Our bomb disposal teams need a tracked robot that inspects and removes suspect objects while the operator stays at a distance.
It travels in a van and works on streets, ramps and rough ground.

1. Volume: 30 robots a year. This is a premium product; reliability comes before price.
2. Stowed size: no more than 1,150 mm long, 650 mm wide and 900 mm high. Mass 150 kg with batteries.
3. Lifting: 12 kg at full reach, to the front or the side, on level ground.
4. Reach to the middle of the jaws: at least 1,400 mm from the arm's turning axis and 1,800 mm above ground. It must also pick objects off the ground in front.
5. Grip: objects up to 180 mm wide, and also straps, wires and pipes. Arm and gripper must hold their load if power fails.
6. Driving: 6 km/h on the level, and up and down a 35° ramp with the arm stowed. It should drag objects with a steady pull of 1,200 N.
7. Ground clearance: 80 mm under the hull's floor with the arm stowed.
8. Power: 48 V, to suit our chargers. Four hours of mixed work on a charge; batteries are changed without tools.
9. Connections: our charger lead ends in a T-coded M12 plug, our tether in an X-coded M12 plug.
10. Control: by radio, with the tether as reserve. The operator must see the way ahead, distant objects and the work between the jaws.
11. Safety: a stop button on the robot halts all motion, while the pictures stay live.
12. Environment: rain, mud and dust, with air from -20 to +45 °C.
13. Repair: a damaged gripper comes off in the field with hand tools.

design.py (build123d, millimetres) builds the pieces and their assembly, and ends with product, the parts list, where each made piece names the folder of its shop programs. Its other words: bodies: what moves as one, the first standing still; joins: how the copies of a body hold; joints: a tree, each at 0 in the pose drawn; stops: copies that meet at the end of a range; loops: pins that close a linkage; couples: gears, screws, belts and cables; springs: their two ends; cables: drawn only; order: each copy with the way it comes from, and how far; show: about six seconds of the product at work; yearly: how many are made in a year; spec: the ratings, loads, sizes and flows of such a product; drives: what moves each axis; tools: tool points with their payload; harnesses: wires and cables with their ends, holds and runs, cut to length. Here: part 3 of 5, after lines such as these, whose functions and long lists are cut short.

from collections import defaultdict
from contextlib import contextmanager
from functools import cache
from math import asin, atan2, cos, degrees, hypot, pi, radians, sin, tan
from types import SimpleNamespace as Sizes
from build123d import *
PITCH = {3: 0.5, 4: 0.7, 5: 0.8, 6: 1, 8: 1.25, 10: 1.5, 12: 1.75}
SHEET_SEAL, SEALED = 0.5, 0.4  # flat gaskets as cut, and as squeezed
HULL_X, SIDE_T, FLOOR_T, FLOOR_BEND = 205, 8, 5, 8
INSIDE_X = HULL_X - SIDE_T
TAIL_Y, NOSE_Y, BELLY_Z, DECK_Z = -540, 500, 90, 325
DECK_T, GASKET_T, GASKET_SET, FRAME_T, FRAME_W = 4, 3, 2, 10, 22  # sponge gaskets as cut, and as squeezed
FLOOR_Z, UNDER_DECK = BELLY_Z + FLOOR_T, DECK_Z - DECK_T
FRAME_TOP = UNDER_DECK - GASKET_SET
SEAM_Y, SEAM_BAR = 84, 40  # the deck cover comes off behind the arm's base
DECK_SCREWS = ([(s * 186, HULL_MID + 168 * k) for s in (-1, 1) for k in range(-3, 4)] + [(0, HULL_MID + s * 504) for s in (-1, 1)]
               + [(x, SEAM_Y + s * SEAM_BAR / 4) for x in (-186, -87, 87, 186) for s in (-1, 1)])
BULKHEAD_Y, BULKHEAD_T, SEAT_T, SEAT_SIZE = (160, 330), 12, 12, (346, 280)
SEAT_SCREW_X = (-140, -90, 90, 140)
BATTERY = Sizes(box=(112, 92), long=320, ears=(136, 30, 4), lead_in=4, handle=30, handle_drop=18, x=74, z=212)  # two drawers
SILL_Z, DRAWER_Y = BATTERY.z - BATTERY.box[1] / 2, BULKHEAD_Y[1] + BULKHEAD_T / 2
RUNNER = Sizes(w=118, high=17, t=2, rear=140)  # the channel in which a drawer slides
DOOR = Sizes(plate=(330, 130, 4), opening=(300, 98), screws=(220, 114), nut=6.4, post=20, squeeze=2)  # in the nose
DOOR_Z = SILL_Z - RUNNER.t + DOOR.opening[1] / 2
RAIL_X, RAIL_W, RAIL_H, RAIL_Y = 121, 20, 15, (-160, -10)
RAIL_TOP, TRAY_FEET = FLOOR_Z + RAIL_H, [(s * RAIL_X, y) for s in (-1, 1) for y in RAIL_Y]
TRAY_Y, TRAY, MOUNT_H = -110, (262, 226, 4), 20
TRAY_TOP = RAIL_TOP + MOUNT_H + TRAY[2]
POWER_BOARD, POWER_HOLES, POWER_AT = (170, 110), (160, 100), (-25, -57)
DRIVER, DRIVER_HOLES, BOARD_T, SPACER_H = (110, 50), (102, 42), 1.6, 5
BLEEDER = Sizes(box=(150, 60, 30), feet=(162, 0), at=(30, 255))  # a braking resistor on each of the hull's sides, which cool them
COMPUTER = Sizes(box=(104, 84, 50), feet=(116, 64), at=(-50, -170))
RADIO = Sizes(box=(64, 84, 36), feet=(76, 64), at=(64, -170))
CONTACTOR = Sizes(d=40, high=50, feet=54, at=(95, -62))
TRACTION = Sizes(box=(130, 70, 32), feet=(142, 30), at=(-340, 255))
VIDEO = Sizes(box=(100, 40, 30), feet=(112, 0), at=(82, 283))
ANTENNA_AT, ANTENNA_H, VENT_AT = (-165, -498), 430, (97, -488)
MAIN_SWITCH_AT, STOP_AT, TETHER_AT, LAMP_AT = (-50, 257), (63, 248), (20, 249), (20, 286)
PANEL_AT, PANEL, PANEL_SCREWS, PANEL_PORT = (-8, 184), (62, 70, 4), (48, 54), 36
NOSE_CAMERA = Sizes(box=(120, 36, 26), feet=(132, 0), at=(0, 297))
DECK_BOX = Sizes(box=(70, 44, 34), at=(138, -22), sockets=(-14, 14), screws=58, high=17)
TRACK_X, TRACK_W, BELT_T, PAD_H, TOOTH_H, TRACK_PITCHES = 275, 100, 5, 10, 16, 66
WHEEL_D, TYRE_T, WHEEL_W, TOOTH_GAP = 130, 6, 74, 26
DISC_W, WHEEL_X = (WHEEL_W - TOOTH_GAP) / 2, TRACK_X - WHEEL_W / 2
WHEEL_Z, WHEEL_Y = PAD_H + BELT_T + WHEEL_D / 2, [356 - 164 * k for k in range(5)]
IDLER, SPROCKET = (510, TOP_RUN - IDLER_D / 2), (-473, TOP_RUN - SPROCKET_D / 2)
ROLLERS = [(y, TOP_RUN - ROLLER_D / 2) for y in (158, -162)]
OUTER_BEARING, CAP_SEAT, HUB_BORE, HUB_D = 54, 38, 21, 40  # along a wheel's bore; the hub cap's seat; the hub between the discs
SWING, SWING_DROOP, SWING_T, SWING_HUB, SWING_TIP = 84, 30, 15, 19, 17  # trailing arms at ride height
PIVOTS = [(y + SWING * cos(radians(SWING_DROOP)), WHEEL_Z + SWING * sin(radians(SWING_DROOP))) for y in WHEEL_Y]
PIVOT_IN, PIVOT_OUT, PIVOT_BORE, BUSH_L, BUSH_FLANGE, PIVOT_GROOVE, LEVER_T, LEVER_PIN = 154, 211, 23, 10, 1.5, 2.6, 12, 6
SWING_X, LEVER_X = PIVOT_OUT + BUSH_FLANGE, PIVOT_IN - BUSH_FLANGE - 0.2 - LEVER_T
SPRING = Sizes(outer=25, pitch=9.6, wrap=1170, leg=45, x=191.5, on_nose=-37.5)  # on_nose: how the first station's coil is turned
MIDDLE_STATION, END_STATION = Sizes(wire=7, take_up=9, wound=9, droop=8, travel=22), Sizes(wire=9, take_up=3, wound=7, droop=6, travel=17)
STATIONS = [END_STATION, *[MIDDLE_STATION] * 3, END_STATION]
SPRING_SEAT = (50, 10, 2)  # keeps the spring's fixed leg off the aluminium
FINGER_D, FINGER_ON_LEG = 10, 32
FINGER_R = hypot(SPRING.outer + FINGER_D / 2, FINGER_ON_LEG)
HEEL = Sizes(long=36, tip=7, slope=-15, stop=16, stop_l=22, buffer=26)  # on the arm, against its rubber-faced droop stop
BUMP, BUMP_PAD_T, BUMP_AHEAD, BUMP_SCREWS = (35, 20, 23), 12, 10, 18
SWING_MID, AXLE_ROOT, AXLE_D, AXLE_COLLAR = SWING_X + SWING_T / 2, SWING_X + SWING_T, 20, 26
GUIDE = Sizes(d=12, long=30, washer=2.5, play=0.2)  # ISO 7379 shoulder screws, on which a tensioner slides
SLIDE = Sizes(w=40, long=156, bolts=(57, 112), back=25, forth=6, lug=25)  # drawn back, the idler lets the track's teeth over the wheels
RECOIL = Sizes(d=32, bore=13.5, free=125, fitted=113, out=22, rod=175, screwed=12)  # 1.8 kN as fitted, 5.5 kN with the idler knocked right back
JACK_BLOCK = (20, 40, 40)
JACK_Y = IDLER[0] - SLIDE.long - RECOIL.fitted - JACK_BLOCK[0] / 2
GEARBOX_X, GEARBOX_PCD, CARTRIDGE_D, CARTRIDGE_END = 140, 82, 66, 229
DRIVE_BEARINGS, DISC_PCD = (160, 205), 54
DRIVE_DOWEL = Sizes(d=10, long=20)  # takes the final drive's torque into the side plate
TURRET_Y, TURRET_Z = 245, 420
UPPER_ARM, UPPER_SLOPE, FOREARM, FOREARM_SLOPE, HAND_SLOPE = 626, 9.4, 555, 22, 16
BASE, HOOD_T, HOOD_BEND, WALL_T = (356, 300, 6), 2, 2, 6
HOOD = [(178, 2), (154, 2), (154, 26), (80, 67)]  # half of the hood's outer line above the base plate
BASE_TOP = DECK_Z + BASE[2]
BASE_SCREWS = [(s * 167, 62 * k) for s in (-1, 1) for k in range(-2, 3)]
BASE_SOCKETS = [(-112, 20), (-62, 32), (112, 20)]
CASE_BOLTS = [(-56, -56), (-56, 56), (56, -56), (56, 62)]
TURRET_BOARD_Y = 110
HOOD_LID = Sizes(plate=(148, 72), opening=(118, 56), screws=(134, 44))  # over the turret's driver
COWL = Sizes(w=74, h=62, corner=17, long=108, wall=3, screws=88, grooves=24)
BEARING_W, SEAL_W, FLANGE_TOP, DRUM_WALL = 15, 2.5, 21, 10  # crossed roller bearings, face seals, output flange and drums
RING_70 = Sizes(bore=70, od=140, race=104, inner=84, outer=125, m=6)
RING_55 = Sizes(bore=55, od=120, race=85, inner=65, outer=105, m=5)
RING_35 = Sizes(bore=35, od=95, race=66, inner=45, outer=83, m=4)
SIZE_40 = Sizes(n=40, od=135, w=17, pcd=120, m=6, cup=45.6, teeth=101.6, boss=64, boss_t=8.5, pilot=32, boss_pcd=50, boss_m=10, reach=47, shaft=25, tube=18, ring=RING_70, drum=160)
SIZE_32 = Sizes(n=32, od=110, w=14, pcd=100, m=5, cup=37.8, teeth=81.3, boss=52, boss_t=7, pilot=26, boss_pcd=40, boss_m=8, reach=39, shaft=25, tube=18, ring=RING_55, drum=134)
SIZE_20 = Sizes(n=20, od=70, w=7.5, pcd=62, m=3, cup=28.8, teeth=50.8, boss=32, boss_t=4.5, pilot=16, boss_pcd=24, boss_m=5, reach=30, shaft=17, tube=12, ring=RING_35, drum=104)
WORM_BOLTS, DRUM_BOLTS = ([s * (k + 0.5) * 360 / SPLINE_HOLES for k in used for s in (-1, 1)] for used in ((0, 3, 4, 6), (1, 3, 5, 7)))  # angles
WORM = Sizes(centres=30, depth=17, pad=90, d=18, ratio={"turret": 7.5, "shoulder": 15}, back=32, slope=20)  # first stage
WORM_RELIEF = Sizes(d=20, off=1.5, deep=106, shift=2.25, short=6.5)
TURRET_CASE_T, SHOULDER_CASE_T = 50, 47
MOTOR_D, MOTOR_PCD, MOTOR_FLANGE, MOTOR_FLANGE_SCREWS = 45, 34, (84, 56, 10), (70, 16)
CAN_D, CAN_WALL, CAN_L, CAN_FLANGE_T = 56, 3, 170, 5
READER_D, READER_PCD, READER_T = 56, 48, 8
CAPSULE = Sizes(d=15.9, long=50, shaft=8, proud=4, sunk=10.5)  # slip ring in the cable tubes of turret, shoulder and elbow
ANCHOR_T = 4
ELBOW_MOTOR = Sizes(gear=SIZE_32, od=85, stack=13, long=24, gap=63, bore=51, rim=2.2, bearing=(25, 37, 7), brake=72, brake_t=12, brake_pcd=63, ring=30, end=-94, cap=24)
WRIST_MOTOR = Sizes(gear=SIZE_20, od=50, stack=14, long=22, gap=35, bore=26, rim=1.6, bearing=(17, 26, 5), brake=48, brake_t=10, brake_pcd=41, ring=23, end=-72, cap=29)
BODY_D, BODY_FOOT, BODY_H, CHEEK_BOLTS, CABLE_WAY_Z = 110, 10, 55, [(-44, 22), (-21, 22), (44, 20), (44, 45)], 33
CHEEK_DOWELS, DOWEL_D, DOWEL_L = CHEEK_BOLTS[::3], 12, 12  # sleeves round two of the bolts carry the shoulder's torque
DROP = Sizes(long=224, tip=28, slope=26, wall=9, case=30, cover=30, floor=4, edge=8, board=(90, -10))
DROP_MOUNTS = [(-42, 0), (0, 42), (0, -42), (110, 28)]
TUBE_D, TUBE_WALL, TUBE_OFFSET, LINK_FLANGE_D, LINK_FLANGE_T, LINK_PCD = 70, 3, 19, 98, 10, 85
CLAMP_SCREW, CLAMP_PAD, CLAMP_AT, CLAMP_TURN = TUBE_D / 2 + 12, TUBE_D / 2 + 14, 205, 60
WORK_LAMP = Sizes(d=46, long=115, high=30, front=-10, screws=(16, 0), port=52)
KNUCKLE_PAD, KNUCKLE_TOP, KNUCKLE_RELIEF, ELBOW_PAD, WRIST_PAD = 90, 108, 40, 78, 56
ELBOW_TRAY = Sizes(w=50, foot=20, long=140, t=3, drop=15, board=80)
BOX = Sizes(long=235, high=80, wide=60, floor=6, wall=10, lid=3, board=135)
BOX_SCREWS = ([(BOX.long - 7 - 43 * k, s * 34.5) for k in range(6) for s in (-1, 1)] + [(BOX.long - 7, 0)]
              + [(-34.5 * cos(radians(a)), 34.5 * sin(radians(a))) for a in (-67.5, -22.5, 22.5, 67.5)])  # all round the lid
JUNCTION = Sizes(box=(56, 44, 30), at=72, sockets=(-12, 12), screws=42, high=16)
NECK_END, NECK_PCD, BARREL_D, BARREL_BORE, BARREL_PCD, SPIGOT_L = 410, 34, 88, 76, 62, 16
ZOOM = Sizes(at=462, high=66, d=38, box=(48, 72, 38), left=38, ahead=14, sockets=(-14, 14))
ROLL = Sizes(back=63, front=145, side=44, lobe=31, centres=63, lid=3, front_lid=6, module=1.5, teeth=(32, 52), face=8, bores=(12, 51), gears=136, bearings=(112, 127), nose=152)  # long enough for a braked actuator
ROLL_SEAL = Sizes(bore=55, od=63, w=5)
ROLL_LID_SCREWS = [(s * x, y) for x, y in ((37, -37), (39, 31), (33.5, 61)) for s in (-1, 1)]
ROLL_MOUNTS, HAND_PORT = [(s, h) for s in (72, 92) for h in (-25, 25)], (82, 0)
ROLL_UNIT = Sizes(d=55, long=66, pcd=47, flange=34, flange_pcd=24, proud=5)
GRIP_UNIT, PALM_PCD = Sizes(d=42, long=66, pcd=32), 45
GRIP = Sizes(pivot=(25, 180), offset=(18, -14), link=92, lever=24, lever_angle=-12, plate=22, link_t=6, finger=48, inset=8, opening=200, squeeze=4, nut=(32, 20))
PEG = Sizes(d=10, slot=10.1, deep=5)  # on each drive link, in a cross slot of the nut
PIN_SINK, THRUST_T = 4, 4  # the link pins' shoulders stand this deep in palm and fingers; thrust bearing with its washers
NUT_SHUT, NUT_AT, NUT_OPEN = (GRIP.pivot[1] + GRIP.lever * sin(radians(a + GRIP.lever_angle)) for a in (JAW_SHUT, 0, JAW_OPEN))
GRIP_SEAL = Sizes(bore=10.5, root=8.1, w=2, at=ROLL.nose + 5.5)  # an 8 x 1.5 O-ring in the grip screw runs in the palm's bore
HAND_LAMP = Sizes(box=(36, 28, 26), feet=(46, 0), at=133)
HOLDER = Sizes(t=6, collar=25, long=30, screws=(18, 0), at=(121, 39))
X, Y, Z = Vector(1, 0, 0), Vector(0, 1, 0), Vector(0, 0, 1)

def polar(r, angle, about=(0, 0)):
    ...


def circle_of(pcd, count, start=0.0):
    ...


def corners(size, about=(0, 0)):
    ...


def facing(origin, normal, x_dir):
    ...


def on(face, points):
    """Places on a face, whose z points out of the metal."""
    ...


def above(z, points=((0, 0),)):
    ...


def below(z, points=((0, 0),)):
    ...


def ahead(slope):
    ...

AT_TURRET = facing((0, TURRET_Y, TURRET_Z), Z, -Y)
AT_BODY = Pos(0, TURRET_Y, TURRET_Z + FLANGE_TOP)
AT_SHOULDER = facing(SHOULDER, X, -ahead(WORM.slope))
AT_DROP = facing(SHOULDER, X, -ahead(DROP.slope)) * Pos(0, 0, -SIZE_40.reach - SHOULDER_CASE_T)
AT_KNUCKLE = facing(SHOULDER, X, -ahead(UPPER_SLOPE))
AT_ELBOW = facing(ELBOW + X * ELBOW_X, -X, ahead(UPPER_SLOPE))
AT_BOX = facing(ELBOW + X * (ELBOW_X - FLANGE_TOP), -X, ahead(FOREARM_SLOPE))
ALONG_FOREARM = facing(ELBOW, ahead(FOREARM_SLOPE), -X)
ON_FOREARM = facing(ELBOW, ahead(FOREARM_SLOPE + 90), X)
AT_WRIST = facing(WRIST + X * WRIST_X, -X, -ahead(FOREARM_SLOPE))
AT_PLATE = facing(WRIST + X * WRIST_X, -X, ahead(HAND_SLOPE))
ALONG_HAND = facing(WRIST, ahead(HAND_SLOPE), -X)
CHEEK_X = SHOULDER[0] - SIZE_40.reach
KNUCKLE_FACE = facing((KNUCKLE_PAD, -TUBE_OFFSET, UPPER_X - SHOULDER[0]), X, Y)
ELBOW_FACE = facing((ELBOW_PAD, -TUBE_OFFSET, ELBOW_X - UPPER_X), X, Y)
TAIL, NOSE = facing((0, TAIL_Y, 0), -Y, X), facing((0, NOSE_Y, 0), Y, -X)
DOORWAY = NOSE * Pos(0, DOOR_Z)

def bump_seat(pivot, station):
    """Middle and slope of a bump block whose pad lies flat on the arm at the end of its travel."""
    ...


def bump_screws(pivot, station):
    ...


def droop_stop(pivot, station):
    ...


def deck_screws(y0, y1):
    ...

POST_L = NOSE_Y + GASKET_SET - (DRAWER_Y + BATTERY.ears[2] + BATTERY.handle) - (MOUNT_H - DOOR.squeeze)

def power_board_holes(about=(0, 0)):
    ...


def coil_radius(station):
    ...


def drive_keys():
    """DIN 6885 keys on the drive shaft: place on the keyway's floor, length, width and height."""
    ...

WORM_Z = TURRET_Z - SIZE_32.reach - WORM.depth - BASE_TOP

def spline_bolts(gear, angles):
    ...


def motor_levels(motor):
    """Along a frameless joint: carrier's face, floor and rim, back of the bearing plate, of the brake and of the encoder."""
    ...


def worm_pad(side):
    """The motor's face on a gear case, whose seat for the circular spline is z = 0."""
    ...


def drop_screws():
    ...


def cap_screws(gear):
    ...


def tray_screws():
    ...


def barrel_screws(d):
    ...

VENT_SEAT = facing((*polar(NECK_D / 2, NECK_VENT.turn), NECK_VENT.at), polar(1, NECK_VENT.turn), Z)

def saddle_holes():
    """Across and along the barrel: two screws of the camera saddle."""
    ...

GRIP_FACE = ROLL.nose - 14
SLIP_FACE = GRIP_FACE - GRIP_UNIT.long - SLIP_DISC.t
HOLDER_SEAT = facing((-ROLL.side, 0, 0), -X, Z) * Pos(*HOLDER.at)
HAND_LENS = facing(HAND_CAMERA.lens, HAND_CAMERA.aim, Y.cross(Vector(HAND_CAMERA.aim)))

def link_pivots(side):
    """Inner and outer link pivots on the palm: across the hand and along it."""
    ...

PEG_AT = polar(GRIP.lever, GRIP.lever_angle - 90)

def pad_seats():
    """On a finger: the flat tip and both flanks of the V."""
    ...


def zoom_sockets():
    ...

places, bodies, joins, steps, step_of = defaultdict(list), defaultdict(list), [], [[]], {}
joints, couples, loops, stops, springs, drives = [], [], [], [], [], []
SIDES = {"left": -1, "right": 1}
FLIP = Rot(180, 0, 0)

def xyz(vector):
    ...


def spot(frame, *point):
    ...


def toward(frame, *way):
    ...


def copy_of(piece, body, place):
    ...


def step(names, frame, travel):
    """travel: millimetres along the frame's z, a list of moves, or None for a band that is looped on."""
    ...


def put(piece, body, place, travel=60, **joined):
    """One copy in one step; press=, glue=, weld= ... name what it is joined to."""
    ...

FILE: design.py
def put_all(piece, body, where, travel=40):
    names = [copy_of(piece, body, place) for place in where]
    step(names, where[0], travel)
    return names


def put_unit(fixed, moving, body, turning, place, travel=60):
    names = [copy_of(fixed, body, place), copy_of(moving, turning, place)]
    step(names, place, travel)
    return names


def put_bearing(name, outside, inside, place, travel=60):
    return put_unit(f"{name} outer ring", f"{name} inner ring", outside, inside, place, travel)


def screws(kind, body, where, travel=None):
    # Every screw is set with a locking and sealing compound, and housing faces and the hood's seams with sealant; neither is drawn
    return put_all(kind.replace(" ", " screw "), body, where, travel or int(kind.split("x")[-1]) + 2)


def on_gasket(piece, body, face, travel=60):
    """Lays a flat gasket on the face, and gives the place of what squeezes it."""
    put(piece, body, face, travel)
    return face * Pos(0, 0, SEALED)


def pressed(*pairs):
    joins.extend([a, b, "press"] for a, b in pairs)


@contextmanager
def aside(name, frame, travel):
    """What is put inside is built on the bench, then fitted as one."""
    steps.append([])
    yield
    inner = steps.pop()
    steps[-1].append({"group": name, "steps": inner})
    step(["@" + name], frame, travel)


def hinge(name, on_body, moves, frame, span=None, **more):
    joints.append({"name": name, "type": "hinge", "on": on_body, "moves": moves, "at": spot(frame), "axis": toward(frame), **({"range": list(span)} if span else {}), **more})


def beside(s, point, x=0.0):
    """On the left (s = -1) or the right side, z outward and x ahead."""
    return facing((s * x, *point), X * s, Y)


# ---------------------------------------------------------------- the welded hull
belly = put("Belly plate", "hull", Location())
for place in on(DOORWAY * Pos(0, 0, -FLOOR_T), corners(DOOR.screws)):
    put("Door nut", "hull", place * FLIP, press=belly)
side_plate = {s: put("Side plate", "hull", facing((s * (HULL_X - SIDE_T / 2) - SIDE_T / 2, 0, 0), X, Y), 60 * s, weld=belly) for s in SIDES.values()}
jack_block, pivot_housing = {}, {}
for s in SIDES.values():
    jack_block[s] = put("Jack block", "hull", beside(s, (JACK_Y, IDLER[1]), HULL_X), weld=side_plate[s])
    for pivot in PIVOTS:
        pivot_housing[s, pivot] = put("Pivot housing", "hull", beside(s, pivot, PIVOT_IN), weld=side_plate[s])
bulkheads = [put("Bulkhead", "hull", facing((0, y, 0), -Y, X), [Z * 260], weld=[belly, *side_plate.values()]) for y in BULKHEAD_Y]
for y in RAIL_Y:
    put("Floor rail", "hull", Pos(0, y, FLOOR_Z), 260, weld=belly)
put("Deck frame", "hull", Pos(0, 0, FRAME_TOP - FRAME_T), weld=[belly, *side_plate.values()])

# ---------------------------------------------------------------- running gear
def fit_wheel(piece, name, carrier, axle, at):
    """The bearings are pressed in by their outer rings on the bench; the wheel then slides onto its axle."""
    with aside(name, at, 90):
        wheel = tread = put(piece, name, at)
        if piece == "Road wheel":
            tread = put("Tyre", name, at * Pos(0, 0, DISC_W / 2), -40, glue=wheel)
            put("Tyre", name, at * Pos(0, 0, WHEEL_W - DISC_W / 2), 40, glue=wheel)
        inboard, _ = put_bearing("Wheel bearing", name, carrier, at, -40)
        put("Wheel spacer", carrier, at, 70)
        outboard, _ = put_bearing("Wheel bearing", name, carrier, at * Pos(0, 0, OUTER_BEARING))
    pressed((inboard, wheel), (outboard, wheel))
    put("Wheel circlip", carrier, at * Pos(0, 0, OUTER_BEARING + 11), snap=axle)
    put("Hub cap", name, at * Pos(0, 0, WHEEL_W - 2), press=wheel)
    hinge(name, carrier, name, at)
    return name, tread


def fit_swing_arm(side, s, k, pivot):
    body, at, centre, station = f"{side} swing arm {k}", beside(s, pivot), (WHEEL_Y[k - 1], WHEEL_Z), STATIONS[k - 1]
    from_above = [Z * 40, Y * (-90 if k == 3 else -15), Z * 200]  # past the deck frame
    put("Pivot bush", "hull", at * Pos(0, 0, PIVOT_IN) * FLIP, [X * (-15 * s), *from_above], press=pivot_housing[s, pivot])
    put("Pivot spacer", "hull", at * Pos(0, 0, PIVOT_IN))
    put("Pivot seal", "hull", at * Pos(0, 0, PIVOT_OUT - BUSH_L - PIVOT_GROOVE / 2))
    put("Pivot bush", "hull", at * Pos(0, 0, PIVOT_OUT), press=pivot_housing[s, pivot])
    tilt, slope = (0, 0) if k > 1 else (SPRING.on_nose, 45)
    drop = SPRING.outer * cos(radians(tilt + slope)) + SPRING.leg * sin(radians(tilt + slope)) + SPRING_SEAT[2]
    seat = polar(SPRING_SEAT[0] / 2, slope, polar(drop, slope - 90, pivot))
    put("Spring seat", "hull", facing((s * SPRING.x, *seat), ahead(slope + 90), ahead(slope)), [X * (-50 * s), *from_above], glue=belly)
    coil, r = facing((s * SPRING.x, *pivot), X * -s, ahead(-90 - tilt)), coil_radius(station)
    spring = put(f"{side.capitalize()} {'end spring' if station is END_STATION else 'spring'}", "hull", coil, [X * (-50 * s), *from_above])
    with aside(body, at, 100):
        arm = put("Swing arm", body, facing((s * SWING_MID, *pivot), X, -ahead(SWING_DROOP)), 60 * s)
        finger = ahead(-90 - tilt - SPRING.wrap - degrees(asin(FINGER_ON_LEG / FINGER_R)))
        inner_end = facing((s * LEVER_X, *pivot), X * s, finger)
        shaft = put("Pivot shaft", body, inner_end, -40, weld=arm)
        axle = put("Stub axle", body, beside(s, centre, WHEEL_X), weld=arm)
    lever = put("Spring lever", body, inner_end, [X * (-20 * s), *from_above])
    put("Lever pin", body, inner_end * facing((0, -16, LEVER_T / 2), Y, X), -36 * s, press=[lever, shaft])
    # The lever is pinned with the arm hanging and the spring slack; the arm is then raised, and its droop stop screwed on
    stop_at = beside(s, droop_stop(pivot, station))
    stop = put("Droop stop", "hull", stop_at * Pos(0, 0, HULL_X), 120)
    buffer = put("Droop buffer", "hull", stop_at * Pos(0, 0, SWING_MID), 120, glue=stop)
    screws("Cap M8x30", "hull", [stop_at * Pos(0, 0, HULL_X + HEEL.stop_l)])
    middle, lean = bump_seat(pivot, station)
    block = put("Bump block", "hull", facing((s * HULL_X, *middle), X * s, ahead(lean)), 120)
    screws("Button M6x30", "hull", [beside(s, p, HULL_X + BUMP[2]) for p in bump_screws(pivot, station)])
    pad = put("Bump pad", "hull", facing((s * SWING_MID, *polar(BUMP[1] / 2, lean - 90, middle)), ahead(lean - 90), ahead(lean)), [X * (120 * s)], glue=block)
    hinge(body, "hull", body, facing((s * HULL_X, *pivot), -X, Y), (-station.droop, station.travel))
    stops.extend([{"joint": body, "at": -station.droop, "between": [arm, buffer]}, {"joint": body, "at": station.travel, "between": [arm, pad]}])
    springs.append({"copy": spring, "from": ["hull", spot(coil, r, -s * SPRING.leg)],
                    "to": [body, spot(coil, -SPRING.leg, s * r, SPRING.pitch * SPRING.wrap / 360)]})
    return fit_wheel("Road wheel", f"{side} wheel {k}", body, axle, beside(s, centre, WHEEL_X))


def fit_tensioner(side, s):
    """The rod's nut sets how far the spring may push the idler into the track; a blow drives the idler back against the spring."""
    body, guides = f"{side} tensioner", [beside(s, (IDLER[0] - back, IDLER[1])) for back in SLIDE.bolts]
    lug, nut_seat = facing((s * (HULL_X + RECOIL.out), IDLER[0] - SLIDE.long, IDLER[1]), -Y, Z), RECOIL.fitted + JACK_BLOCK[0]
    with aside(body, lug, [Y * 55, X * (120 * s)]):
        slide = put("Tensioner slide", body, beside(s, IDLER, HULL_X))
        axle = put("Idler axle", body, beside(s, IDLER, WHEEL_X), weld=slide)
        put("Tension rod", body, lug * Pos(0, 0, RECOIL.rod - RECOIL.screwed))
        spring = put("Recoil spring", body, lug, RECOIL.rod)
    put("Nut plate", "hull", beside(s, (IDLER[0] - sum(SLIDE.bolts) / 2, IDLER[1]), INSIDE_X) * FLIP, [X * (-40 * s), Z * 150], glue=side_plate[s])
    put_all("Washer M12", "hull", [place * Pos(0, 0, INSIDE_X + GUIDE.long - GUIDE.washer) for place in guides])
    pins = put_all("Guide screw", "hull", [place * Pos(0, 0, INSIDE_X) for place in guides], 50)
    washer = put("Washer M12", body, lug * Pos(0, 0, nut_seat), [Y * -32, X * (60 * s)])
    put("Axle nut", body, lug * Pos(0, 0, nut_seat + GUIDE.washer), [Y * -30, X * (60 * s)])
    joints.append({"name": body, "type": "slide", "on": "hull", "moves": body, "at": spot(lug), "axis": xyz(-Y), "range": [0, SLIDE.back]})
    stops.extend([{"joint": body, "at": 0, "between": [washer, jack_block[s]]}, {"joint": body, "at": SLIDE.back, "between": [slide, pins[0]]}])
    springs.append({"copy": spring, "from": [body, spot(lug)], "to": ["hull", spot(lug, 0, 0, RECOIL.fitted)]})
    return fit_wheel("Idler", f"{side} idler", body, axle, beside(s, IDLER, WHEEL_X))


def fit_track_drive(side, s):
    body, at = f"{side} sprocket", beside(s, SPROCKET)
    (gear_key, *_), (hub_key, *_) = drive_keys()
    with aside(f"{side} cartridge", at, [X * (-130 * s), Y * 20, Z * 220]):
        cartridge = put("Bearing cartridge", "hull", at * Pos(0, 0, GEARBOX_X))
        rings = [put_bearing("Drive bearing", "hull", body, at * Pos(0, 0, x), way) for x, way in zip(DRIVE_BEARINGS, (-60, 60))]
        put("Drive seal", "hull", at * Pos(0, 0, CARTRIDGE_END - 7), press=cartridge)
        shaft = put("Drive shaft", body, at, 140)
        pressed(*[pair for outer, inner in rings for pair in ((outer, cartridge), (inner, shaft))])
        put("Drive circlip", body, at * Pos(0, 0, DRIVE_BEARINGS[0] - 1.2), -70, snap=shaft)
        put("Gearbox key", body, at * gear_key, press=shaft)
        put("Cartridge seal", "hull", at * Pos(0, 0, INSIDE_X + SIDE_T / 2), 110)
        put("Drive dowel", "hull", at * Pos(GEARBOX_PCD / 2, 0, INSIDE_X - DRIVE_DOWEL.long / 2), 110, press=cartridge)
    motor = put_unit("Track gearmotor", "Track gearmotor output", "hull", body, at * Pos(0, 0, GEARBOX_X), [X * (-40 * s), Z * 220])
    put_all("Bonded seal", "hull", on(at * Pos(0, 0, HULL_X), circle_of(GEARBOX_PCD, 4, 45)))
    screws("Cap M6x75", "hull", on(at * Pos(0, 0, HULL_X + 1), circle_of(GEARBOX_PCD, 4, 45)))
    put("Sprocket key", body, at * hub_key, 20, press=shaft)
    with aside(body, at, 90):
        sprocket = put("Sprocket", body, at * Pos(0, 0, TRACK_X))
        for turn in (Location(), FLIP):
            disc = at * Pos(0, 0, TRACK_X) * turn * Pos(0, 0, TOOTH_GAP / 2)
            put("Sprocket disc", body, disc)
            screws("Cap M6x25", body, on(disc * Pos(0, 0, DISC_W - 9), circle_of(DISC_PCD, 3, 30)))
    put("Sprocket washer", body, at * Pos(0, 0, TRACK_X + TOOTH_GAP / 2))
    screws("Cap M8x25", body, [at * Pos(0, 0, TRACK_X + TOOTH_GAP / 2 + 14)])
    hinge(f"{side} track", "hull", body, at * Pos(0, 0, HULL_X) * (FLIP if s > 0 else Location()))
    drives.append({"joint": f"{side} track", "by": motor, "rated": 56, "peak": 75, "speed": 1200, "brake": True})  # 6.2 km/h, and 1240 N in all after rolling losses; a 35 degree ramp asks 42 N m
    return sprocket


for side, s in SIDES.items():
    wheels = [fit_swing_arm(side, s, k, pivot) for k, pivot in reversed(list(enumerate(PIVOTS, 1)))]
    wheels.append(fit_tensioner(side, s))
    for k, centre in enumerate(ROLLERS, 1):
        axle = put("Roller axle", "hull", beside(s, centre, WHEEL_X), 140)
        put("Axle nut", "hull", beside(s, centre, INSIDE_X) * FLIP, [X * (-19 * s), Y * -30, X * (-30 * s), Z * 140])
        wheels.append(fit_wheel("Return roller", f"{side} roller {k}", "hull", axle, beside(s, centre, WHEEL_X)))
    sprocket = fit_track_drive(side, s)
    track_at = facing((s * TRACK_X, 0, 0), X, Y)
    with aside(f"{side} track", track_at, None):  # not wound, but looped over the wheels with the tensioner run back
        cords = put("Track cords", "hull", track_at)
        put("Track", "hull", track_at, overmould=cords)
    couples.extend({"follows": wheel, "drive": f"{side} track", "between": [tread, sprocket], "belt": cords} for wheel, tread in wheels)

# ---------------------------------------------------------------- inside the hull, nose and tail


def fit_unit(piece, size, frame, travel):
    name = put(piece, "hull", frame, travel)
    screws("Cap M4x10", "hull", on(frame * Pos(0, 0, 3), corners(size.feet)), 60)
    return name


def fit_sockets(kinds, body, where):
    """Each kind has its own coding, so that no plug fits a neighbour's socket."""
    return [put(f"{kind} socket", body, place, 20) for kind, place in zip(kinds, where)]


def fit_board(piece, body, frame, holes, travel=60):
    """On spacers, its parts toward the frame's z."""
    put_all("Board spacer", body, on(frame, holes), travel)
    name = put(piece, body, frame * Pos(0, 0, SPACER_H), travel)
    screws("Cap M3x10", body, on(frame * Pos(0, 0, SPACER_H + BOARD_T), holes))
    return name


AT_VIDEO = facing((VIDEO.at[0], BULKHEAD_Y[1] + BULKHEAD_T / 2, VIDEO.at[1]), Y, -X)
AT_TRACTION = {s: facing((s * INSIDE_X, *TRACTION.at), X * -s, Y) for s in SIDES.values()}
ON_TRAY = Pos(0, 0, TRAY_TOP)
for s in SIDES.values():  # bonded on the sills of the doorway and of both bulkheads
    put("Battery runner", "hull", Pos(s * BATTERY.x, (NOSE_Y + RUNNER.rear) / 2, SILL_Z - RUNNER.t), [Z * 10, Y * 380], glue=[belly, *bulkheads])
fit_unit("Video unit", VIDEO, AT_VIDEO, [Z * 220])
fit_unit("Nose camera", NOSE_CAMERA, NOSE * Pos(*NOSE_CAMERA.at), 60)
AT_BLEEDER = {s: facing((s * INSIDE_X, *BLEEDER.at), X * -s, Y) for s in SIDES.values()}
for s in SIDES.values():
    fit_unit("Braking resistor", BLEEDER, AT_BLEEDER[s], [X * (-40 * s), Y * -70, Z * 140])
    fit_unit("Traction controller", TRACTION, AT_TRACTION[s], [X * (-40 * s), Z * 140])
put("Main switch", "hull", TAIL * Pos(*MAIN_SWITCH_AT))
put("Main switch nut", "hull", TAIL * Pos(*MAIN_SWITCH_AT, -FLOOR_T) * FLIP, [Y * 45, Z * 120])
put("Stop button", "hull", TAIL * Pos(*STOP_AT))
put("Stop button nut", "hull", TAIL * Pos(*STOP_AT, -FLOOR_T) * FLIP, 30)
put("Status lamp", "hull", TAIL * Pos(*LAMP_AT))
put("Status lamp nut", "hull", TAIL * Pos(*LAMP_AT, -FLOOR_T) * FLIP, [Y * 45, Z * 120])
AT_PANEL = on_gasket("Panel gasket", "hull", TAIL * Pos(*PANEL_AT))
put("Tail panel", "hull", AT_PANEL)
screws("Button M4x10", "hull", on(AT_PANEL * Pos(0, 0, PANEL[2]), corners(PANEL_SCREWS)))
TAIL_SOCKETS = [TAIL * Pos(*TETHER_AT), AT_PANEL * Pos(0, 0, PANEL[2])]  # tether and charger
tail_sockets = fit_sockets(("Tether", "Charger"), "hull", TAIL_SOCKETS)
put_all("Dust cap", "hull", [p * Pos(0, 0, 14) for p in TAIL_SOCKETS])
LANYARDS = [{"d": 1.2, "finish": "stainless steel", "through": [["hull", spot(cap, 0, 0, 21), xyz(-Y)], ["hull", spot(AT_PANEL, x, PANEL_SCREWS[1] / 2, PANEL[2] + 2.2), xyz(Y)]]}
            for cap, x in zip(TAIL_SOCKETS, (PANEL_SCREWS[0] / 2, -PANEL_SCREWS[0] / 2))]  # they keep the caps
put_all("Rubber mount", "hull", above(RAIL_TOP, TRAY_FEET), 240)
put("Electronics tray", "hull", Pos(0, 0, TRAY_TOP - TRAY[2]), 240)
screws("Cap M6x10", "hull", on(ON_TRAY, TRAY_FEET))
power_board = fit_board("Power board", "hull", ON_TRAY * Pos(*POWER_AT), power_board_holes(), 240)
fit_unit("Computer", COMPUTER, ON_TRAY * Pos(*COMPUTER.at), 240)
fit_unit("Radio", RADIO, ON_TRAY * Pos(*RADIO.at), 240)
put("Contactor", "hull", ON_TRAY * Pos(*CONTACTOR.at), 240)
HULL_WIRED = screws("Cap M4x10", "hull", on(ON_TRAY * Pos(*CONTACTOR.at, 3), corners((0, CONTACTOR.feet))))[-1]
put("Turret seat", "hull", Pos(0, TURRET_Y, UNDER_DECK - SEAT_T))
screws("Cap M6x16", "hull", above(UNDER_DECK - 6.5, [(x, y) for x in SEAT_SCREW_X for y in BULKHEAD_Y]))
put("Deck gasket", "hull", Pos(0, 0, FRAME_TOP))
put_all("Deck spacer", "hull", above(FRAME_TOP, DECK_SCREWS))
put("Fore deck", "hull", Pos(0, 0, UNDER_DECK))
screws("Flush M5x14", "hull", above(DECK_Z, deck_screws(SEAM_Y, NOSE_Y)))


def fit_socket_box(name, size, kinds, body, face):
    frame = on_gasket(f"{name} box gasket", body, face)
    where = [frame * facing((x, -size.box[1] / 2, size.high), -Y, X) for x in size.sockets]
    with aside(f"{name.lower()} socket box", frame, 60):
        put(f"{name} socket box", body, frame)
        sockets = fit_sockets(kinds, body, where)
    screws("Cap M4x16", body, on(frame * Pos(0, 0, 10), corners((size.screws, 0))))
    return sockets, where


with aside("deck", Location(), 45):
    deck = put("Deck cover", "hull", Pos(0, 0, UNDER_DECK))
    for fitting, at in (("Antenna base", ANTENNA_AT), ("Pressure vent", VENT_AT)):
        put(fitting, "hull", Pos(*at, DECK_Z))
        put(f"{fitting} nut", "hull", facing((*at, UNDER_DECK), -Z, Y))
    deck_sockets, DECK_SOCKETS = fit_socket_box("Deck", DECK_BOX, ("Data", "Power"), "hull", Pos(*DECK_BOX.at, DECK_Z))
screws("Flush M5x14", "hull", above(DECK_Z, deck_screws(TAIL_Y, SEAM_Y)))


# ---------------------------------------------------------------- the arm's joints
def fit_output_bearing(gear, fixed, moving, at):
    size = gear.ring
    put_bearing(f"Crossed roller {size.bore}", fixed, moving, at)
    screws(f"Cap M{size.m}x20", fixed, on(at * Pos(0, 0, BEARING_W - size.m - 0.4), circle_of(size.outer, 8, 22.5)))
    put(f"Face seal {size.od}", fixed, at)


def turn_inner_ring(gear, output):
    places[f"Crossed roller {gear.ring.bore} inner ring"][-1] = output


def fit_splines(gear, fixed, moving, at, output):
    turn_inner_ring(gear, output)
    cup = put(f"Flexspline {gear.n}", moving, output, -140)
    screws({10: "Cap M10x25", 8: "Cap M8x20", 5: "Cap M5x12"}[gear.boss_m], moving, [output * p for p in below(gear.cup - gear.reach - gear.boss_t, circle_of(gear.boss_pcd, 8, 22.5))])
    put(f"Circular spline {gear.n}", fixed, at, -140)
    return cup


capsules = {}


def fit_capsule(name, anchor, fixed, moving, mouth, tube):
    """The slip ring's case turns with the cable tube; gives the seat of the encoder's screws."""
    at = mouth * Pos(0, 0, -CAPSULE.sunk)
    case, shaft = put_unit("Joint slip ring", "Joint slip ring shaft", moving, fixed, at, 70)
    joins.append([case, tube, "glue"])
    put(anchor, fixed, mouth)
    capsules[name] = {"shaft": (shaft, at * Pos(0, 0, CAPSULE.proud)), "case": (case, at * Pos(0, 0, -CAPSULE.long) * FLIP)}
    return mouth * Pos(0, 0, ANCHOR_T)


def fit_worm_stage(name, gear, fixed, moving, at, side, cup, tube):
    """Gear case with its shafts and motor, packed with grease for life behind sealed bearings; gives the motor's two parts and its face."""
    title, case_at, quick, worm_body = name.capitalize(), at * Pos(0, 0, -gear.reach), f"{name} input", f"{name} worm"
    pad = case_at * worm_pad(side)
    motor_at = pad * Pos(0, 0, MOTOR_FLANGE[2])
    with aside(f"{name} gear case", at, -120):
        case = put(f"{title} gear case", fixed, case_at)
        low = put_bearing("Bearing 6805", fixed, quick, case_at * Pos(0, 0, -30))
        with aside(quick, at, 60):
            shaft = put("Input shaft", quick, case_at)
            wheel = put(f"{title} worm wheel", quick, case_at, -40, press=shaft)
            put("Tube bush 18", quick, case_at * Pos(0, 0, -30), -40, press=shaft)
        high = put_bearing("Bearing 6808", fixed, quick, case_at * Pos(0, 0, -8))
        wave = put(f"Wave generator {gear.n}", quick, at, glue=shaft)
        # The worm's bearings are pressed on by their inner rings on the bench; it is then moved sideways into mesh, and their outer rings slide into the case
        with aside(worm_body, pad, [toward(pad, 0, 0, WORM_RELIEF.short), toward(pad, side * WORM_RELIEF.shift, 0, 0), toward(pad, 0, 0, 120)]):
            worm = put(f"{title} worm", worm_body, pad)
            far = put_bearing("Bearing 688", fixed, worm_body, pad * Pos(0, 0, -WORM.pad - 22), -20)
            near = put_bearing("Bearing 6901", fixed, worm_body, pad * Pos(0, 0, -6))
        pressed((low[1], shaft), (high[1], shaft), (far[1], worm), (near[1], worm))
        joins.extend([rings[0], case, "glue"] for rings in (low, high))
        with aside(f"{name} motor", pad, [toward(pad, 0, 0, 20), toward(case_at, 0, 0, 70)]):
            put("Motor flange", fixed, pad)
            motor = put_unit(f"{title} motor", f"{title} motor shaft", fixed, worm_body, motor_at)
            screws("Cap M4x12", fixed, [pad * p for p in below(4.5, circle_of(MOTOR_PCD, 4, 45))])
            if name == "shoulder":
                with aside("motor can", pad, CAN_L):
                    flange = put("Can flange", fixed, motor_at)
                    can = put("Motor can", fixed, motor_at * Pos(0, 0, CAN_FLANGE_T), weld=flange)
                    put("Can end", fixed, motor_at * Pos(0, 0, CAN_FLANGE_T + CAN_L), weld=can)
                    put("Gland", fixed, motor_at * Pos(0, 0, CAN_FLANGE_T + CAN_L + 16))
        if name == "shoulder":
            screws("Cap M5x25", fixed, on(motor_at * Pos(0, 0, CAN_FLANGE_T), corners(MOTOR_FLANGE_SCREWS)))
        else:
            screws("Cap M5x20", fixed, on(motor_at, corners(MOTOR_FLANGE_SCREWS)))
    screws({6: "Cap M6x65", 5: "Cap M5x60"}[gear.m], fixed, [case_at * p for p in below(-37, spline_bolts(gear, WORM_BOLTS))])
    reader_at = case_at * Pos(0, 0, -WORM.back) * FLIP
    put("Output ring 18", moving, reader_at, glue=tube)
    put("Output encoder", fixed, reader_at)
    seat = fit_capsule(name, "Ring anchor", fixed, moving, reader_at * Pos(0, 0, READER_T), tube)
    screws("Cap M3x16", fixed, on(seat, circle_of(READER_PCD, 2, 90)))
    hinge(quick, fixed, quick, case_at)
    hinge(worm_body, fixed, worm_body, pad)
    couples.append({"follows": quick, "drive": name, "ratio": -160, "between": [wave, cup], "unit": True})
    couples.append({"follows": worm_body, "drive": quick, "ratio": WORM.ratio[name], "between": [worm, wheel], "unit": True})
    return motor, motor_at, reader_at


def fit_drum_motor(name, motor, fixed, moving, at, cup, tube):
    gear, title, quick = motor.gear, name.capitalize(), f"{name} rotor"
    _, floor, rim, back, brake, end = motor_levels(motor)
    bearing, middle = {25: "Bearing 6805", 17: "Bearing 6803"}[gear.shaft], at * Pos(0, 0, (floor + rim) / 2)
    with aside(f"{name} motor", at, -140):
        carrier = put(f"{title} motor carrier", fixed, at)
        front = put_bearing(bearing, fixed, quick, at * Pos(0, 0, floor), -60)
        shaft = put(f"{title} rotor shaft", quick, at, -80)
        put(f"Tube bush {gear.tube}", quick, at * Pos(0, 0, rim), -60, press=shaft)
        by = put_unit(f"{title} stator", f"{title} rotor", fixed, quick, middle, -80)
        joins.extend([[by[0], carrier, "glue"], [by[1], shaft, "glue"]])
        rear = put_bearing(bearing, fixed, quick, at * Pos(0, 0, rim - motor.bearing[2]), -60)
        plate = put(f"{title} bearing plate", fixed, at, -60)
        wave = put(f"Wave generator {gear.n}", quick, at, glue=shaft)
        pressed((front[0], carrier), (rear[0], plate), (front[1], shaft), (rear[1], shaft))
    screws({5: "Cap M5x65", 3: "Cap M3x50"}[gear.m], fixed, [at * p for p in below(back, spline_bolts(gear, DRUM_BOLTS))])
    put_unit(f"{title} brake", f"{title} brake disc", fixed, quick, at * Pos(0, 0, back) * FLIP)  # the disc floats on the shaft's flat
    reader_at = at * Pos(0, 0, brake) * FLIP
    put(f"Motor ring {gear.shaft}", quick, reader_at, glue=shaft)
    put(f"Output ring {gear.tube}", moving, reader_at, glue=tube)
    put(f"{title} encoder", fixed, reader_at)
    seat, reader_screws = reader_at * Pos(0, 0, READER_T), circle_of(motor.brake_pcd, 3, 60)
    if name == "elbow":
        screws("Cap M3x30", fixed, on(fit_capsule(name, "Elbow ring anchor", fixed, moving, seat, tube), reader_screws))
    else:
        screws("Cap M3x25", fixed, on(seat, reader_screws))
    hinge(quick, fixed, quick, middle)
    couples.append({"follows": quick, "drive": {"wrist": "wrist pitch"}.get(name, name), "ratio": -160, "between": [wave, cup], "unit": True})
    return by


def fit_cap(piece, gear, body, frame):
    with aside(piece.lower(), frame, 45):
        cap = put(piece, body, frame)
        put(f"Cap seal {gear.drum}", body, frame * Pos(0, 0, -2), -20)
    screws("Cap M4x10", body, on(frame * Pos(0, 0, 3), cap_screws(gear)))


# "after" names no latch here: the controller unfolds the stowed arm first, to keep it clear of deck and ground
hinge("turret", "hull", "turret", AT_TURRET, (-180, 180))
hinge("shoulder", "turret", "upper arm", AT_SHOULDER * FLIP, (0, 190), after={"elbow": 150})
hinge("elbow", "upper arm", "forearm", AT_ELBOW * FLIP, (0, 200), after={"shoulder": 90})
hinge("wrist pitch", "forearm", "wrist", AT_WRIST * FLIP, (-100, 70), after={"shoulder": 90, "elbow": 90})  # upward it ends before the zoom camera's plugs
hinge("wrist roll", "wrist", "hand", ALONG_HAND * Pos(0, 0, ROLL.bearings[1]))

# turret
ON_BASE = Pos(0, TURRET_Y, BASE_TOP)
REAR_WALL = ON_BASE * facing((0, WALL_T - BASE[1] / 2 + 4, 0), -Y, X)
BASE_PORTS = on(REAR_WALL * Pos(0, 0, WALL_T), BASE_SOCKETS)
with aside("arm base", Location(), 60):
    base_plate = put("Base plate", "hull", Pos(0, TURRET_Y, DECK_Z))
    put("Base rear wall", "hull", REAR_WALL, [Z * 60], weld=base_plate)
    put("Base front wall", "hull", ON_BASE * facing((0, BASE[1] / 2 - 4, 0), -Y, X), [Z * 60], weld=base_plate)
base_sockets = fit_sockets(("Power", "Data", "Panel"), "hull", BASE_PORTS)
put("Dust cap", "hull", BASE_PORTS[2] * Pos(0, 0, 14), 20)
turret_driver = fit_board("Joint driver", "hull", ON_BASE * Pos(0, TURRET_BOARD_Y), corners(DRIVER_HOLES), 80)
with aside("turret", Location(), 120):
    put("Turret drum", "hull", AT_TURRET)
    fit_output_bearing(SIZE_32, "hull", "turret", AT_TURRET)
    flange = put("Output flange", "turret", AT_TURRET)
    turret_body = put("Turret body", "turret", AT_BODY)
    screws("Cap M5x25", "turret", on(AT_BODY * Pos(0, 0, 4.5), circle_of(RING_55.inner, 8)))
    tube = put("Turret cable tube", "turret", AT_TURRET, -60, glue=flange)
    cup = fit_splines(SIZE_32, "hull", "turret", AT_TURRET, AT_TURRET)
    turret_motor, TURRET_MOTOR, TURRET_READER = fit_worm_stage("turret", SIZE_32, "hull", "turret", AT_TURRET, 1, cup, tube)
screws("Cap M8x60", "hull", on(AT_TURRET * Pos(0, 0, -SIZE_32.reach - 12), CASE_BOLTS))
HOOD_WINDOW = ON_BASE * Pos(0, TURRET_BOARD_Y, HOOD[-1][1])
with aside("base hood", ON_BASE, 200):
    hood = put("Base hood", "hull", ON_BASE)
    for place in below(-HOOD_T, corners(HOOD_LID.screws)):
        put("Clinch nut", "hull", HOOD_WINDOW * place, press=hood)
screws("Cap M6x25", "hull", on(ON_BASE * Pos(0, 0, HOOD_T), BASE_SCREWS))
AT_HOOD_LID = on_gasket("Hood lid gasket", "hull", HOOD_WINDOW)
put("Hood lid", "hull", AT_HOOD_LID)
screws("Button M4x10", "hull", on(AT_HOOD_LID * Pos(0, 0, HOOD_T), corners(HOOD_LID.screws)))
AT_COWL = REAR_WALL * Pos(WORM.centres, WORM_Z, WALL_T)
put("Motor cowl", "hull", AT_COWL, 100)
screws("Button M4x10", "hull", on(AT_COWL * Pos(0, 0, COWL.wall), corners((COWL.screws, 0))))

# shoulder
for point in CHEEK_DOWELS:
    put("Dowel sleeve", "turret", AT_BODY * facing((CHEEK_X, *point), -X, Y), press=turret_body)
with aside("shoulder", Location(), [X * -8, Z * 120]):
    put("Shoulder drum", "turret", AT_SHOULDER)
    fit_output_bearing(SIZE_40, "turret", "upper arm", AT_SHOULDER)
    knuckle = put("Shoulder knuckle", "upper arm", AT_KNUCKLE)
    screws("Cap M6x25", "upper arm", on(AT_KNUCKLE * Pos(0, 0, 26), circle_of(RING_70.inner, 8)))
    tube = put("Shoulder cable tube", "upper arm", AT_KNUCKLE, -70, glue=knuckle)
    cup = fit_splines(SIZE_40, "turret", "upper arm", AT_SHOULDER, AT_KNUCKLE)
    shoulder_motor, SHOULDER_MOTOR, SHOULDER_READER = fit_worm_stage("shoulder", SIZE_40, "turret", "upper arm", AT_SHOULDER, -1, cup, tube)
screws("Cap M8x55", "turret", [AT_BODY * facing((CHEEK_X - SHOULDER_CASE_T + 11, *p), -X, Y) for p in CHEEK_BOLTS])
IN_DROP = AT_DROP * Pos(0, 0, -DROP.floor)
shoulder_case = put("Shoulder case", "turret", AT_DROP, -60)
screws("Cap M5x12", "turret", [p * FLIP for p in on(IN_DROP, DROP_MOUNTS)])
DROP_GLAND = AT_DROP * Pos(DROP.long - 4, 0)
put("Gland", "turret", DROP_GLAND)
shoulder_driver = fit_board("Joint driver", "turret", IN_DROP * Pos(*DROP.board) * FLIP, corners(DRIVER_HOLES))


# upper arm and elbow
def bolt_link(face):
    for place in on(face * Pos(0, 0, LINK_FLANGE_T), circle_of(LINK_PCD, 8, 22.5)):
        outward = (place.position - (face * Pos(0, 0, LINK_FLANGE_T)).position).normalized()
        screws("Cap M6x20", "upper arm", [place], [toward(face, 0, 0, 22), outward * 6, Z * 140 if outward.Z > 0 else toward(face, 0, 0, 90)])


ARM_ROOT, ARM_END = AT_KNUCKLE * KNUCKLE_FACE, AT_ELBOW * ELBOW_FACE
CLAMP_HALVES = [ARM_ROOT * Pos(0, 0, CLAMP_AT) * Rot(0, 0, CLAMP_TURN + turn) for turn in (0, 180)]
AT_WORK_LAMP = CLAMP_HALVES[1] * facing((0, CLAMP_PAD, 0), Y, -X)
LAMP_PORT = CLAMP_HALVES[1] * facing((0, TUBE_D / 2, WORK_LAMP.port - CLAMP_AT), Y, -X)
with aside("upper arm", ARM_ROOT, 45):
    arm_tube = put("Upper arm tube", "upper arm", CLAMP_HALVES[1] * Pos(0, 0, 2.5 * LINK_FLANGE_T - CLAMP_AT))
    for end in (ARM_ROOT, ARM_END):
        put("Link flange", "upper arm", end, -40, weld=arm_tube)
    for half in CLAMP_HALVES:
        put("Accessory clamp", "upper arm", half, [toward(half, 0, 45, 0)], clamp=arm_tube)
    for half in CLAMP_HALVES:
        screws("Cap M4x16", "upper arm", [half * facing((CLAMP_SCREW, 10, 0), Y, X)])
    lamp_grommet = put("Grommet", "upper arm", LAMP_PORT, press=arm_tube)
bolt_link(ARM_ROOT)
AT_BRACKET = ARM_END * Pos(0, 0, -4)
AT_ELBOW_OUTPUT = AT_BOX * Pos(0, 0, -FLANGE_TOP)

with aside("elbow", ARM_END, -160):
    put("Elbow drum", "upper arm", AT_ELBOW)
    fit_output_bearing(SIZE_32, "upper arm", "forearm", AT_ELBOW)
    flange = put("Output flange", "forearm", AT_ELBOW_OUTPUT)
    tube = put("Elbow cable tube", "forearm", AT_ELBOW, -120, glue=flange)
    cup = fit_splines(SIZE_32, "upper arm", "forearm", AT_ELBOW, AT_ELBOW_OUTPUT)
    elbow_motor = fit_drum_motor("elbow", ELBOW_MOTOR, "upper arm", "forearm", AT_ELBOW, cup, tube)
    put("Driver bracket", "upper arm", AT_BRACKET)
    screws("Cap M4x10", "upper arm", on(AT_BRACKET * Pos(0, 0, ELBOW_TRAY.t), tray_screws()))
    ON_BRACKET = AT_BRACKET * facing((0, ELBOW_TRAY.drop - ELBOW_TRAY.t, ELBOW_TRAY.board), -Y, Z)
    elbow_driver = fit_board("Joint driver", "upper arm", ON_BRACKET, corners(DRIVER_HOLES))
bolt_link(ARM_END)
work_lamp = put("Work lamp", "upper arm", AT_WORK_LAMP, [toward(AT_WORK_LAMP, 0, 0, 3), toward(ARM_ROOT, 0, 0, 65), X * 200])
screws("Cap M4x10", "upper arm", on(AT_WORK_LAMP * Pos(0, 0, 3), corners(WORK_LAMP.screws)), [toward(AT_WORK_LAMP, 0, 0, 14), toward(ARM_ROOT, 0, 0, 20), X * 200])

# forearm and wrist
IN_BOX = AT_BOX * Pos(BOX.board, 0, BOX.floor)
with aside("forearm", AT_BOX, [X * -5, Z * 200]):
    forearm_box = put("Forearm box", "forearm", AT_BOX)
    wrist_driver = fit_board("Joint driver", "forearm", IN_BOX, corners(DRIVER_HOLES))
    arm_sockets, ARM_SOCKETS = fit_socket_box("Forearm", JUNCTION, ("Video", "Panel"), "forearm", ON_FOREARM * Pos(0, JUNCTION.at, BOX.high / 2) * Rot(0, 0, 180))
    neck = put("Forearm neck", "forearm", ALONG_FOREARM)
    put("Arm vent", "forearm", ALONG_FOREARM * VENT_SEAT)
    screws("Cap M6x20", "forearm", on(ALONG_FOREARM * Pos(0, 0, BOX.long + 8), circle_of(NECK_PCD, 6, 30)))
    with aside("wrist", ALONG_FOREARM, 45):
        put("Wrist drum", "forearm", AT_WRIST)
        fit_output_bearing(SIZE_20, "forearm", "wrist", AT_WRIST)
        wrist_plate = put("Wrist plate", "wrist", AT_PLATE)
        screws("Cap M4x16", "wrist", on(AT_PLATE * Pos(0, 0, BEARING_W + 6), circle_of(RING_35.inner, 8)))
        tube = put("Wrist cable tube", "wrist", AT_WRIST, -100, glue=wrist_plate)
        cup = fit_splines(SIZE_20, "forearm", "wrist", AT_WRIST, AT_PLATE)
        wrist_motor = fit_drum_motor("wrist", WRIST_MOTOR, "forearm", "wrist", AT_WRIST, cup, tube)
        barrel = put("Forearm barrel", "forearm", ALONG_FOREARM, -60)
        screws("Cap M5x16", "forearm", [ALONG_FOREARM * p for p in below(FOREARM - WRIST_PAD - 8, circle_of(BARREL_PCD, 4, 45))])
    for place in barrel_screws(BARREL_D - 4):
        screws("Button M5x12", "forearm", [ALONG_FOREARM * place])
screws("Cap M5x25", "forearm", on(AT_BOX * Pos(0, 0, BOX.floor), circle_of(RING_55.inner, 8)))

# roll joint and gripper
hand = lambda z: ALONG_HAND * Pos(0, 0, z)
ROLL_MOTOR, GRIP_MOTOR = hand(ROLL.bearings[1] + 4) * Pos(0, ROLL.centres), hand(GRIP_FACE)
AT_HAND_LAMP, AT_HAND_CAMERA = ALONG_HAND * facing((ROLL.side, 0, HAND_LAMP.at), X, Y), ALONG_HAND * HAND_LENS
HAND_SOCKET = ALONG_HAND * facing((ROLL.side, 0, HAND_PORT[0]), X, Z)


def fit_thrust_bearing(face, travel=20):
    for piece, z in (("Thrust washer", 0), ("Thrust bearing", 1), ("Thrust washer", THRUST_T - 1)):
        put(piece, "hand", face * Pos(0, 0, z), travel)


with aside("hand", ALONG_HAND, [toward(ALONG_HAND, -12, 0, 0), toward(ALONG_HAND, 0, 0, 120)]):
    roll_housing = put("Roll housing", "wrist", ALONG_HAND)
    rings = [put_bearing("Bearing 6810", "wrist", "hand", hand(z), way) for z, way in zip(ROLL.bearings, (-60, 60))]
    roll_motor = put_unit("Roll motor", "Roll motor shaft", "wrist", "roll pinion", ROLL_MOTOR, -80)
    screws("Flush M3x10", "wrist", on(ROLL_MOTOR * Pos(0, 0, 4), circle_of(ROLL_UNIT.pcd, 4, 45)))
    places["Roll motor shaft"][0] = ROLL_MOTOR * Rot(0, 0, 180 / ROLL.teeth[0])
    ON_ROLL_FLANGE = places["Roll motor shaft"][0] * Pos(0, 0, ROLL_UNIT.proud)
    pinion = put("Roll pinion", "roll pinion", ON_ROLL_FLANGE)
    screws("Cap M3x10", "roll pinion", on(ON_ROLL_FLANGE * Pos(0, 0, ROLL.face - 3.5), circle_of(ROLL_UNIT.flange_pcd, 6)))
    with aside("spindle", ALONG_HAND, 80):
        spindle = put("Roll spindle", "hand", ALONG_HAND)
        roll_gear = put("Roll gear", "hand", hand(ROLL.gears), -60, press=spindle)
        grip_motor = put_unit("Grip motor", "Grip motor shaft", "hand", "grip screw", GRIP_MOTOR, -60)
        screws("Cap M3x12", "hand", on(hand(ROLL.nose - 7), circle_of(GRIP_UNIT.pcd, 3, 90)))
    pressed(*[pair for outer, inner in rings for pair in ((outer, roll_housing), (inner, spindle))])
    put("Spindle circlip", "hand", hand(ROLL.bearings[0] - 2), -60, snap=spindle)
    hand_socket = put("Hand socket", "wrist", HAND_SOCKET)
    slip_ring = put_unit("Slip ring stator", "Slip ring rotor", "wrist", "hand", hand(SLIP_FACE), -60)
    joins.extend([[slip_ring[0], roll_housing, "glue"], [slip_ring[1], grip_motor[0], "glue"]])
    AT_REAR_LID = on_gasket("Roll gasket", "wrist", hand(ROLL.back) * Rot(0, 180, 0))
    put("Roll rear lid", "wrist", AT_REAR_LID)
    screws("Button M3x8", "wrist", on(AT_REAR_LID * Pos(0, 0, ROLL.lid), ROLL_LID_SCREWS))
    AT_FRONT_LID = on_gasket("Roll gasket", "wrist", hand(ROLL.front))
    with aside("roll front lid", AT_FRONT_LID, 40):
        front_lid = put("Roll front lid", "wrist", AT_FRONT_LID)
        put("Roll seal", "wrist", AT_FRONT_LID * Pos(0, 0, ROLL.front_lid - ROLL_SEAL.w), press=front_lid)
    screws("Button M3x12", "wrist", on(AT_FRONT_LID * Pos(0, 0, ROLL.front_lid), ROLL_LID_SCREWS))
    fit_thrust_bearing(hand(ROLL.nose - 8))
    with aside("palm", ALONG_HAND, 60):
        palm = put("Palm", "hand", ALONG_HAND)
        grip_nut = put("Grip nut", "grip nut", hand(NUT_AT), [Vector(toward(ALONG_HAND, 0, 50, 0))])
        with aside("grip screw", ALONG_HAND, -80):
            grip_screw = put("Grip screw", "grip screw", ALONG_HAND)
            fit_thrust_bearing(hand(ROLL.nose), 60)
            put("Grip screw seal", "grip screw", hand(GRIP_SEAL.at))
    screws("Button M4x16", "hand", on(hand(ROLL.nose + 8), circle_of(PALM_PCD, 4, 45)))
    hinge("roll pinion", "wrist", "roll pinion", ROLL_MOTOR)
    hinge("grip screw", "hand", "grip screw", hand(ROLL.nose))
    joints.append({"name": "gripper", "type": "slide", "on": "hand", "moves": "grip nut", "at": spot(hand(NUT_AT)), "axis": toward(ALONG_HAND),
                   "range": [round(NUT_SHUT - NUT_AT, 2), round(NUT_OPEN - NUT_AT, 2)]})
    for side, s in (("left", 1), ("right", -1)):
        (inner, outer), finger_body = link_pivots(s), f"{side} finger"
        drive_at, guide_at = (ALONG_HAND * facing((x, s * GRIP.plate / 2, z), Y * s, Z) for x, z in (inner, outer))
        finger_at = ALONG_HAND * facing((inner[0], 0, inner[1] + GRIP.link), Y * -s, X * s)
        for piece, at in (("Drive link", drive_at), ("Guide link", guide_at)):
            put(piece, f"{side} {piece.lower()}", at * Pos(0, 0, 0.1))
            put("Shoulder screw", "hand", at * Pos(0, 0, -PIN_SINK), 24)
            hinge(f"{side} {piece.lower()}", "hand", f"{side} {piece.lower()}", at)
        finger = put("Finger", finger_body, finger_at, [Vector(toward(ALONG_HAND, 0, 0, 60))])
        for seat in pad_seats():
            put("Finger pad", finger_body, finger_at * seat, [toward(finger_at * seat, 0, 0, 8), toward(ALONG_HAND, 0, 60, 0)], glue=finger)
        for at in (drive_at, guide_at):
            put("Shoulder screw", finger_body, at * Pos(GRIP.link, 0, -PIN_SINK), 24)
        hinge(finger_body, f"{side} drive link", finger_body, drive_at * Pos(GRIP.link, 0))
        loops.append({"between": [f"{side} guide link", finger_body], "at": spot(guide_at, GRIP.link, 0), "axis": toward(guide_at)})
        loops.append({"between": ["grip nut", f"{side} drive link"], "type": "slot", "at": spot(drive_at, *PEG_AT, -PEG.deep / 2), "axis": toward(drive_at), "along": toward(drive_at, 0, 1, 0)})
screws("Cap M5x12", "wrist", on(AT_PLATE * Pos(0, 0, BEARING_W + 6), ROLL_MOUNTS))
couples.append({"follows": "roll pinion", "drive": "wrist roll", "ratio": -ROLL.teeth[1] / ROLL.teeth[0], "between": [pinion, roll_gear]})
couples.append({"follows": "grip screw", "drive": "gripper", "ratio": -360 / PITCH[10], "between": [grip_screw, grip_nut]})
stops.extend({"joint": "gripper", "at": round(end - NUT_AT, 2), "between": [grip_nut, palm]} for end in (NUT_SHUT, NUT_OPEN))

# cameras, covers, plugs and antenna
put("Hand lamp", "wrist", AT_HAND_LAMP)
screws("Cap M4x8", "wrist", on(AT_HAND_LAMP * Pos(0, 0, 3), corners(HAND_LAMP.feet)))
with aside("hand camera", ALONG_HAND * HOLDER_SEAT, 60):
    camera_holder = put("Camera holder", "wrist", ALONG_HAND)
    put("Hand camera", "wrist", AT_HAND_CAMERA, glue=camera_holder)
screws("Cap M4x12", "wrist", on(ALONG_HAND * HOLDER_SEAT * Pos(0, 0, HOLDER.t), corners(HOLDER.screws)))
wrist_grommet = put("Grommet", "wrist", AT_PLATE * Pos(0, 0, BEARING_W + 10), press=wrist_plate)
put("Camera saddle", "forearm", ON_FOREARM)
put("Zoom camera", "forearm", ON_FOREARM)
screws("Cap M5x12", "forearm", on(ON_FOREARM * Pos(0, 0, ZOOM.high - ZOOM.d / 2 + 3), saddle_holes()))
AT_COVER = on_gasket("Shoulder gasket", "turret", AT_DROP * Pos(0, 0, -DROP.case) * FLIP)
put("Shoulder cover", "turret", AT_COVER)
screws("Cap M4x16", "turret", on(AT_COVER * Pos(0, 0, 8), drop_screws()))
fit_cap("Knuckle cap", SIZE_32, "upper arm", AT_KNUCKLE * Pos(0, 0, KNUCKLE_TOP))
fit_cap("Elbow cap", SIZE_32, "upper arm", AT_ELBOW * Pos(0, 0, ELBOW_MOTOR.end) * FLIP)
fit_cap("Wrist cap", SIZE_20, "forearm", AT_WRIST * Pos(0, 0, WRIST_MOTOR.end) * FLIP)
put("Forearm lid", "forearm", on_gasket("Forearm gasket", "forearm", AT_BOX * Pos(0, 0, BOX.wide - BOX.lid)))
screws("Button M4x10", "forearm", on(AT_BOX * Pos(0, 0, BOX.wide + SEALED), BOX_SCREWS))
PLUGS = {"deck": [p * Pos(0, 0, 14) for p in DECK_SOCKETS], "base": [p * Pos(0, 0, 14) for p in BASE_PORTS[:2]],
         "elbow": [p * Pos(0, 0, 14) for p in ARM_SOCKETS], "camera": [ON_FOREARM * p for p in zoom_sockets()]}
PLUG_KINDS = {"deck": ("Data", "Power"), "base": ("Power", "Data"), "elbow": ("Video", "Cable"), "camera": ("Cable", "Video")}
plugs = {key: [put(f"{kind} plug", "hull" if key in ("deck", "base") else "forearm", place, 20) for kind, place in zip(PLUG_KINDS[key], where)] for key, where in PLUGS.items()}
put("Antenna", "hull", Pos(*ANTENNA_AT, DECK_Z))

# batteries
AT_BATTERY = {s: facing((s * BATTERY.x, DRAWER_Y, BATTERY.z), Y, -X) for s in SIDES.values()}
for at in AT_BATTERY.values():
    PACKS_IN = put("Battery", "hull", at, 500)
AT_DOOR = DOORWAY * Pos(0, 0, GASKET_SET)
with aside("battery door", AT_DOOR, 150):
    door = put("Battery door", "hull", AT_DOOR)
    for post in on(AT_DOOR, corners((2 * BATTERY.x, 0), (0, BATTERY.z - BATTERY.handle_drop - DOOR_Z))):
        put("Door post", "hull", post * FLIP, weld=door)
        put("Door buffer", "hull", post * FLIP * Pos(0, 0, POST_L))
    put("Door gasket", "hull", DOORWAY, -150, glue=door)
put_all("Thumb screw", "hull", on(AT_DOOR * Pos(0, 0, DOOR.plate[2]), corners(DOOR.screws)))

# Rated torques are the lesser of the reducer's and of motor x ratios x efficiency (0.7 a strain wave gear, 0.75 a worm); peaks are the drivers' limits.
# 12 kg at full stretch ask 321, 147 and 40 N m of shoulder, elbow and wrist, and 342, 155 and 41 N m while speeding up.
drives += [{"joint": "turret", "by": turret_motor, "rated": 100, "peak": 280, "speed": 30, "brake": True},
           {"joint": "shoulder", "by": shoulder_motor, "rated": 382, "peak": 647, "speed": 15, "brake": True},
           {"joint": "elbow", "by": elbow_motor, "rated": 156, "peak": 372, "speed": 20, "brake": True},
           {"joint": "wrist pitch", "by": wrist_motor, "rated": 47, "peak": 92, "speed": 30, "brake": True},
           {"joint": "wrist roll", "by": roll_motor, "rated": 15, "peak": 22, "speed": 60, "brake": True},
           {"joint": "gripper", "by": grip_motor, "rated": 2500, "peak": 3000, "speed": 5}]
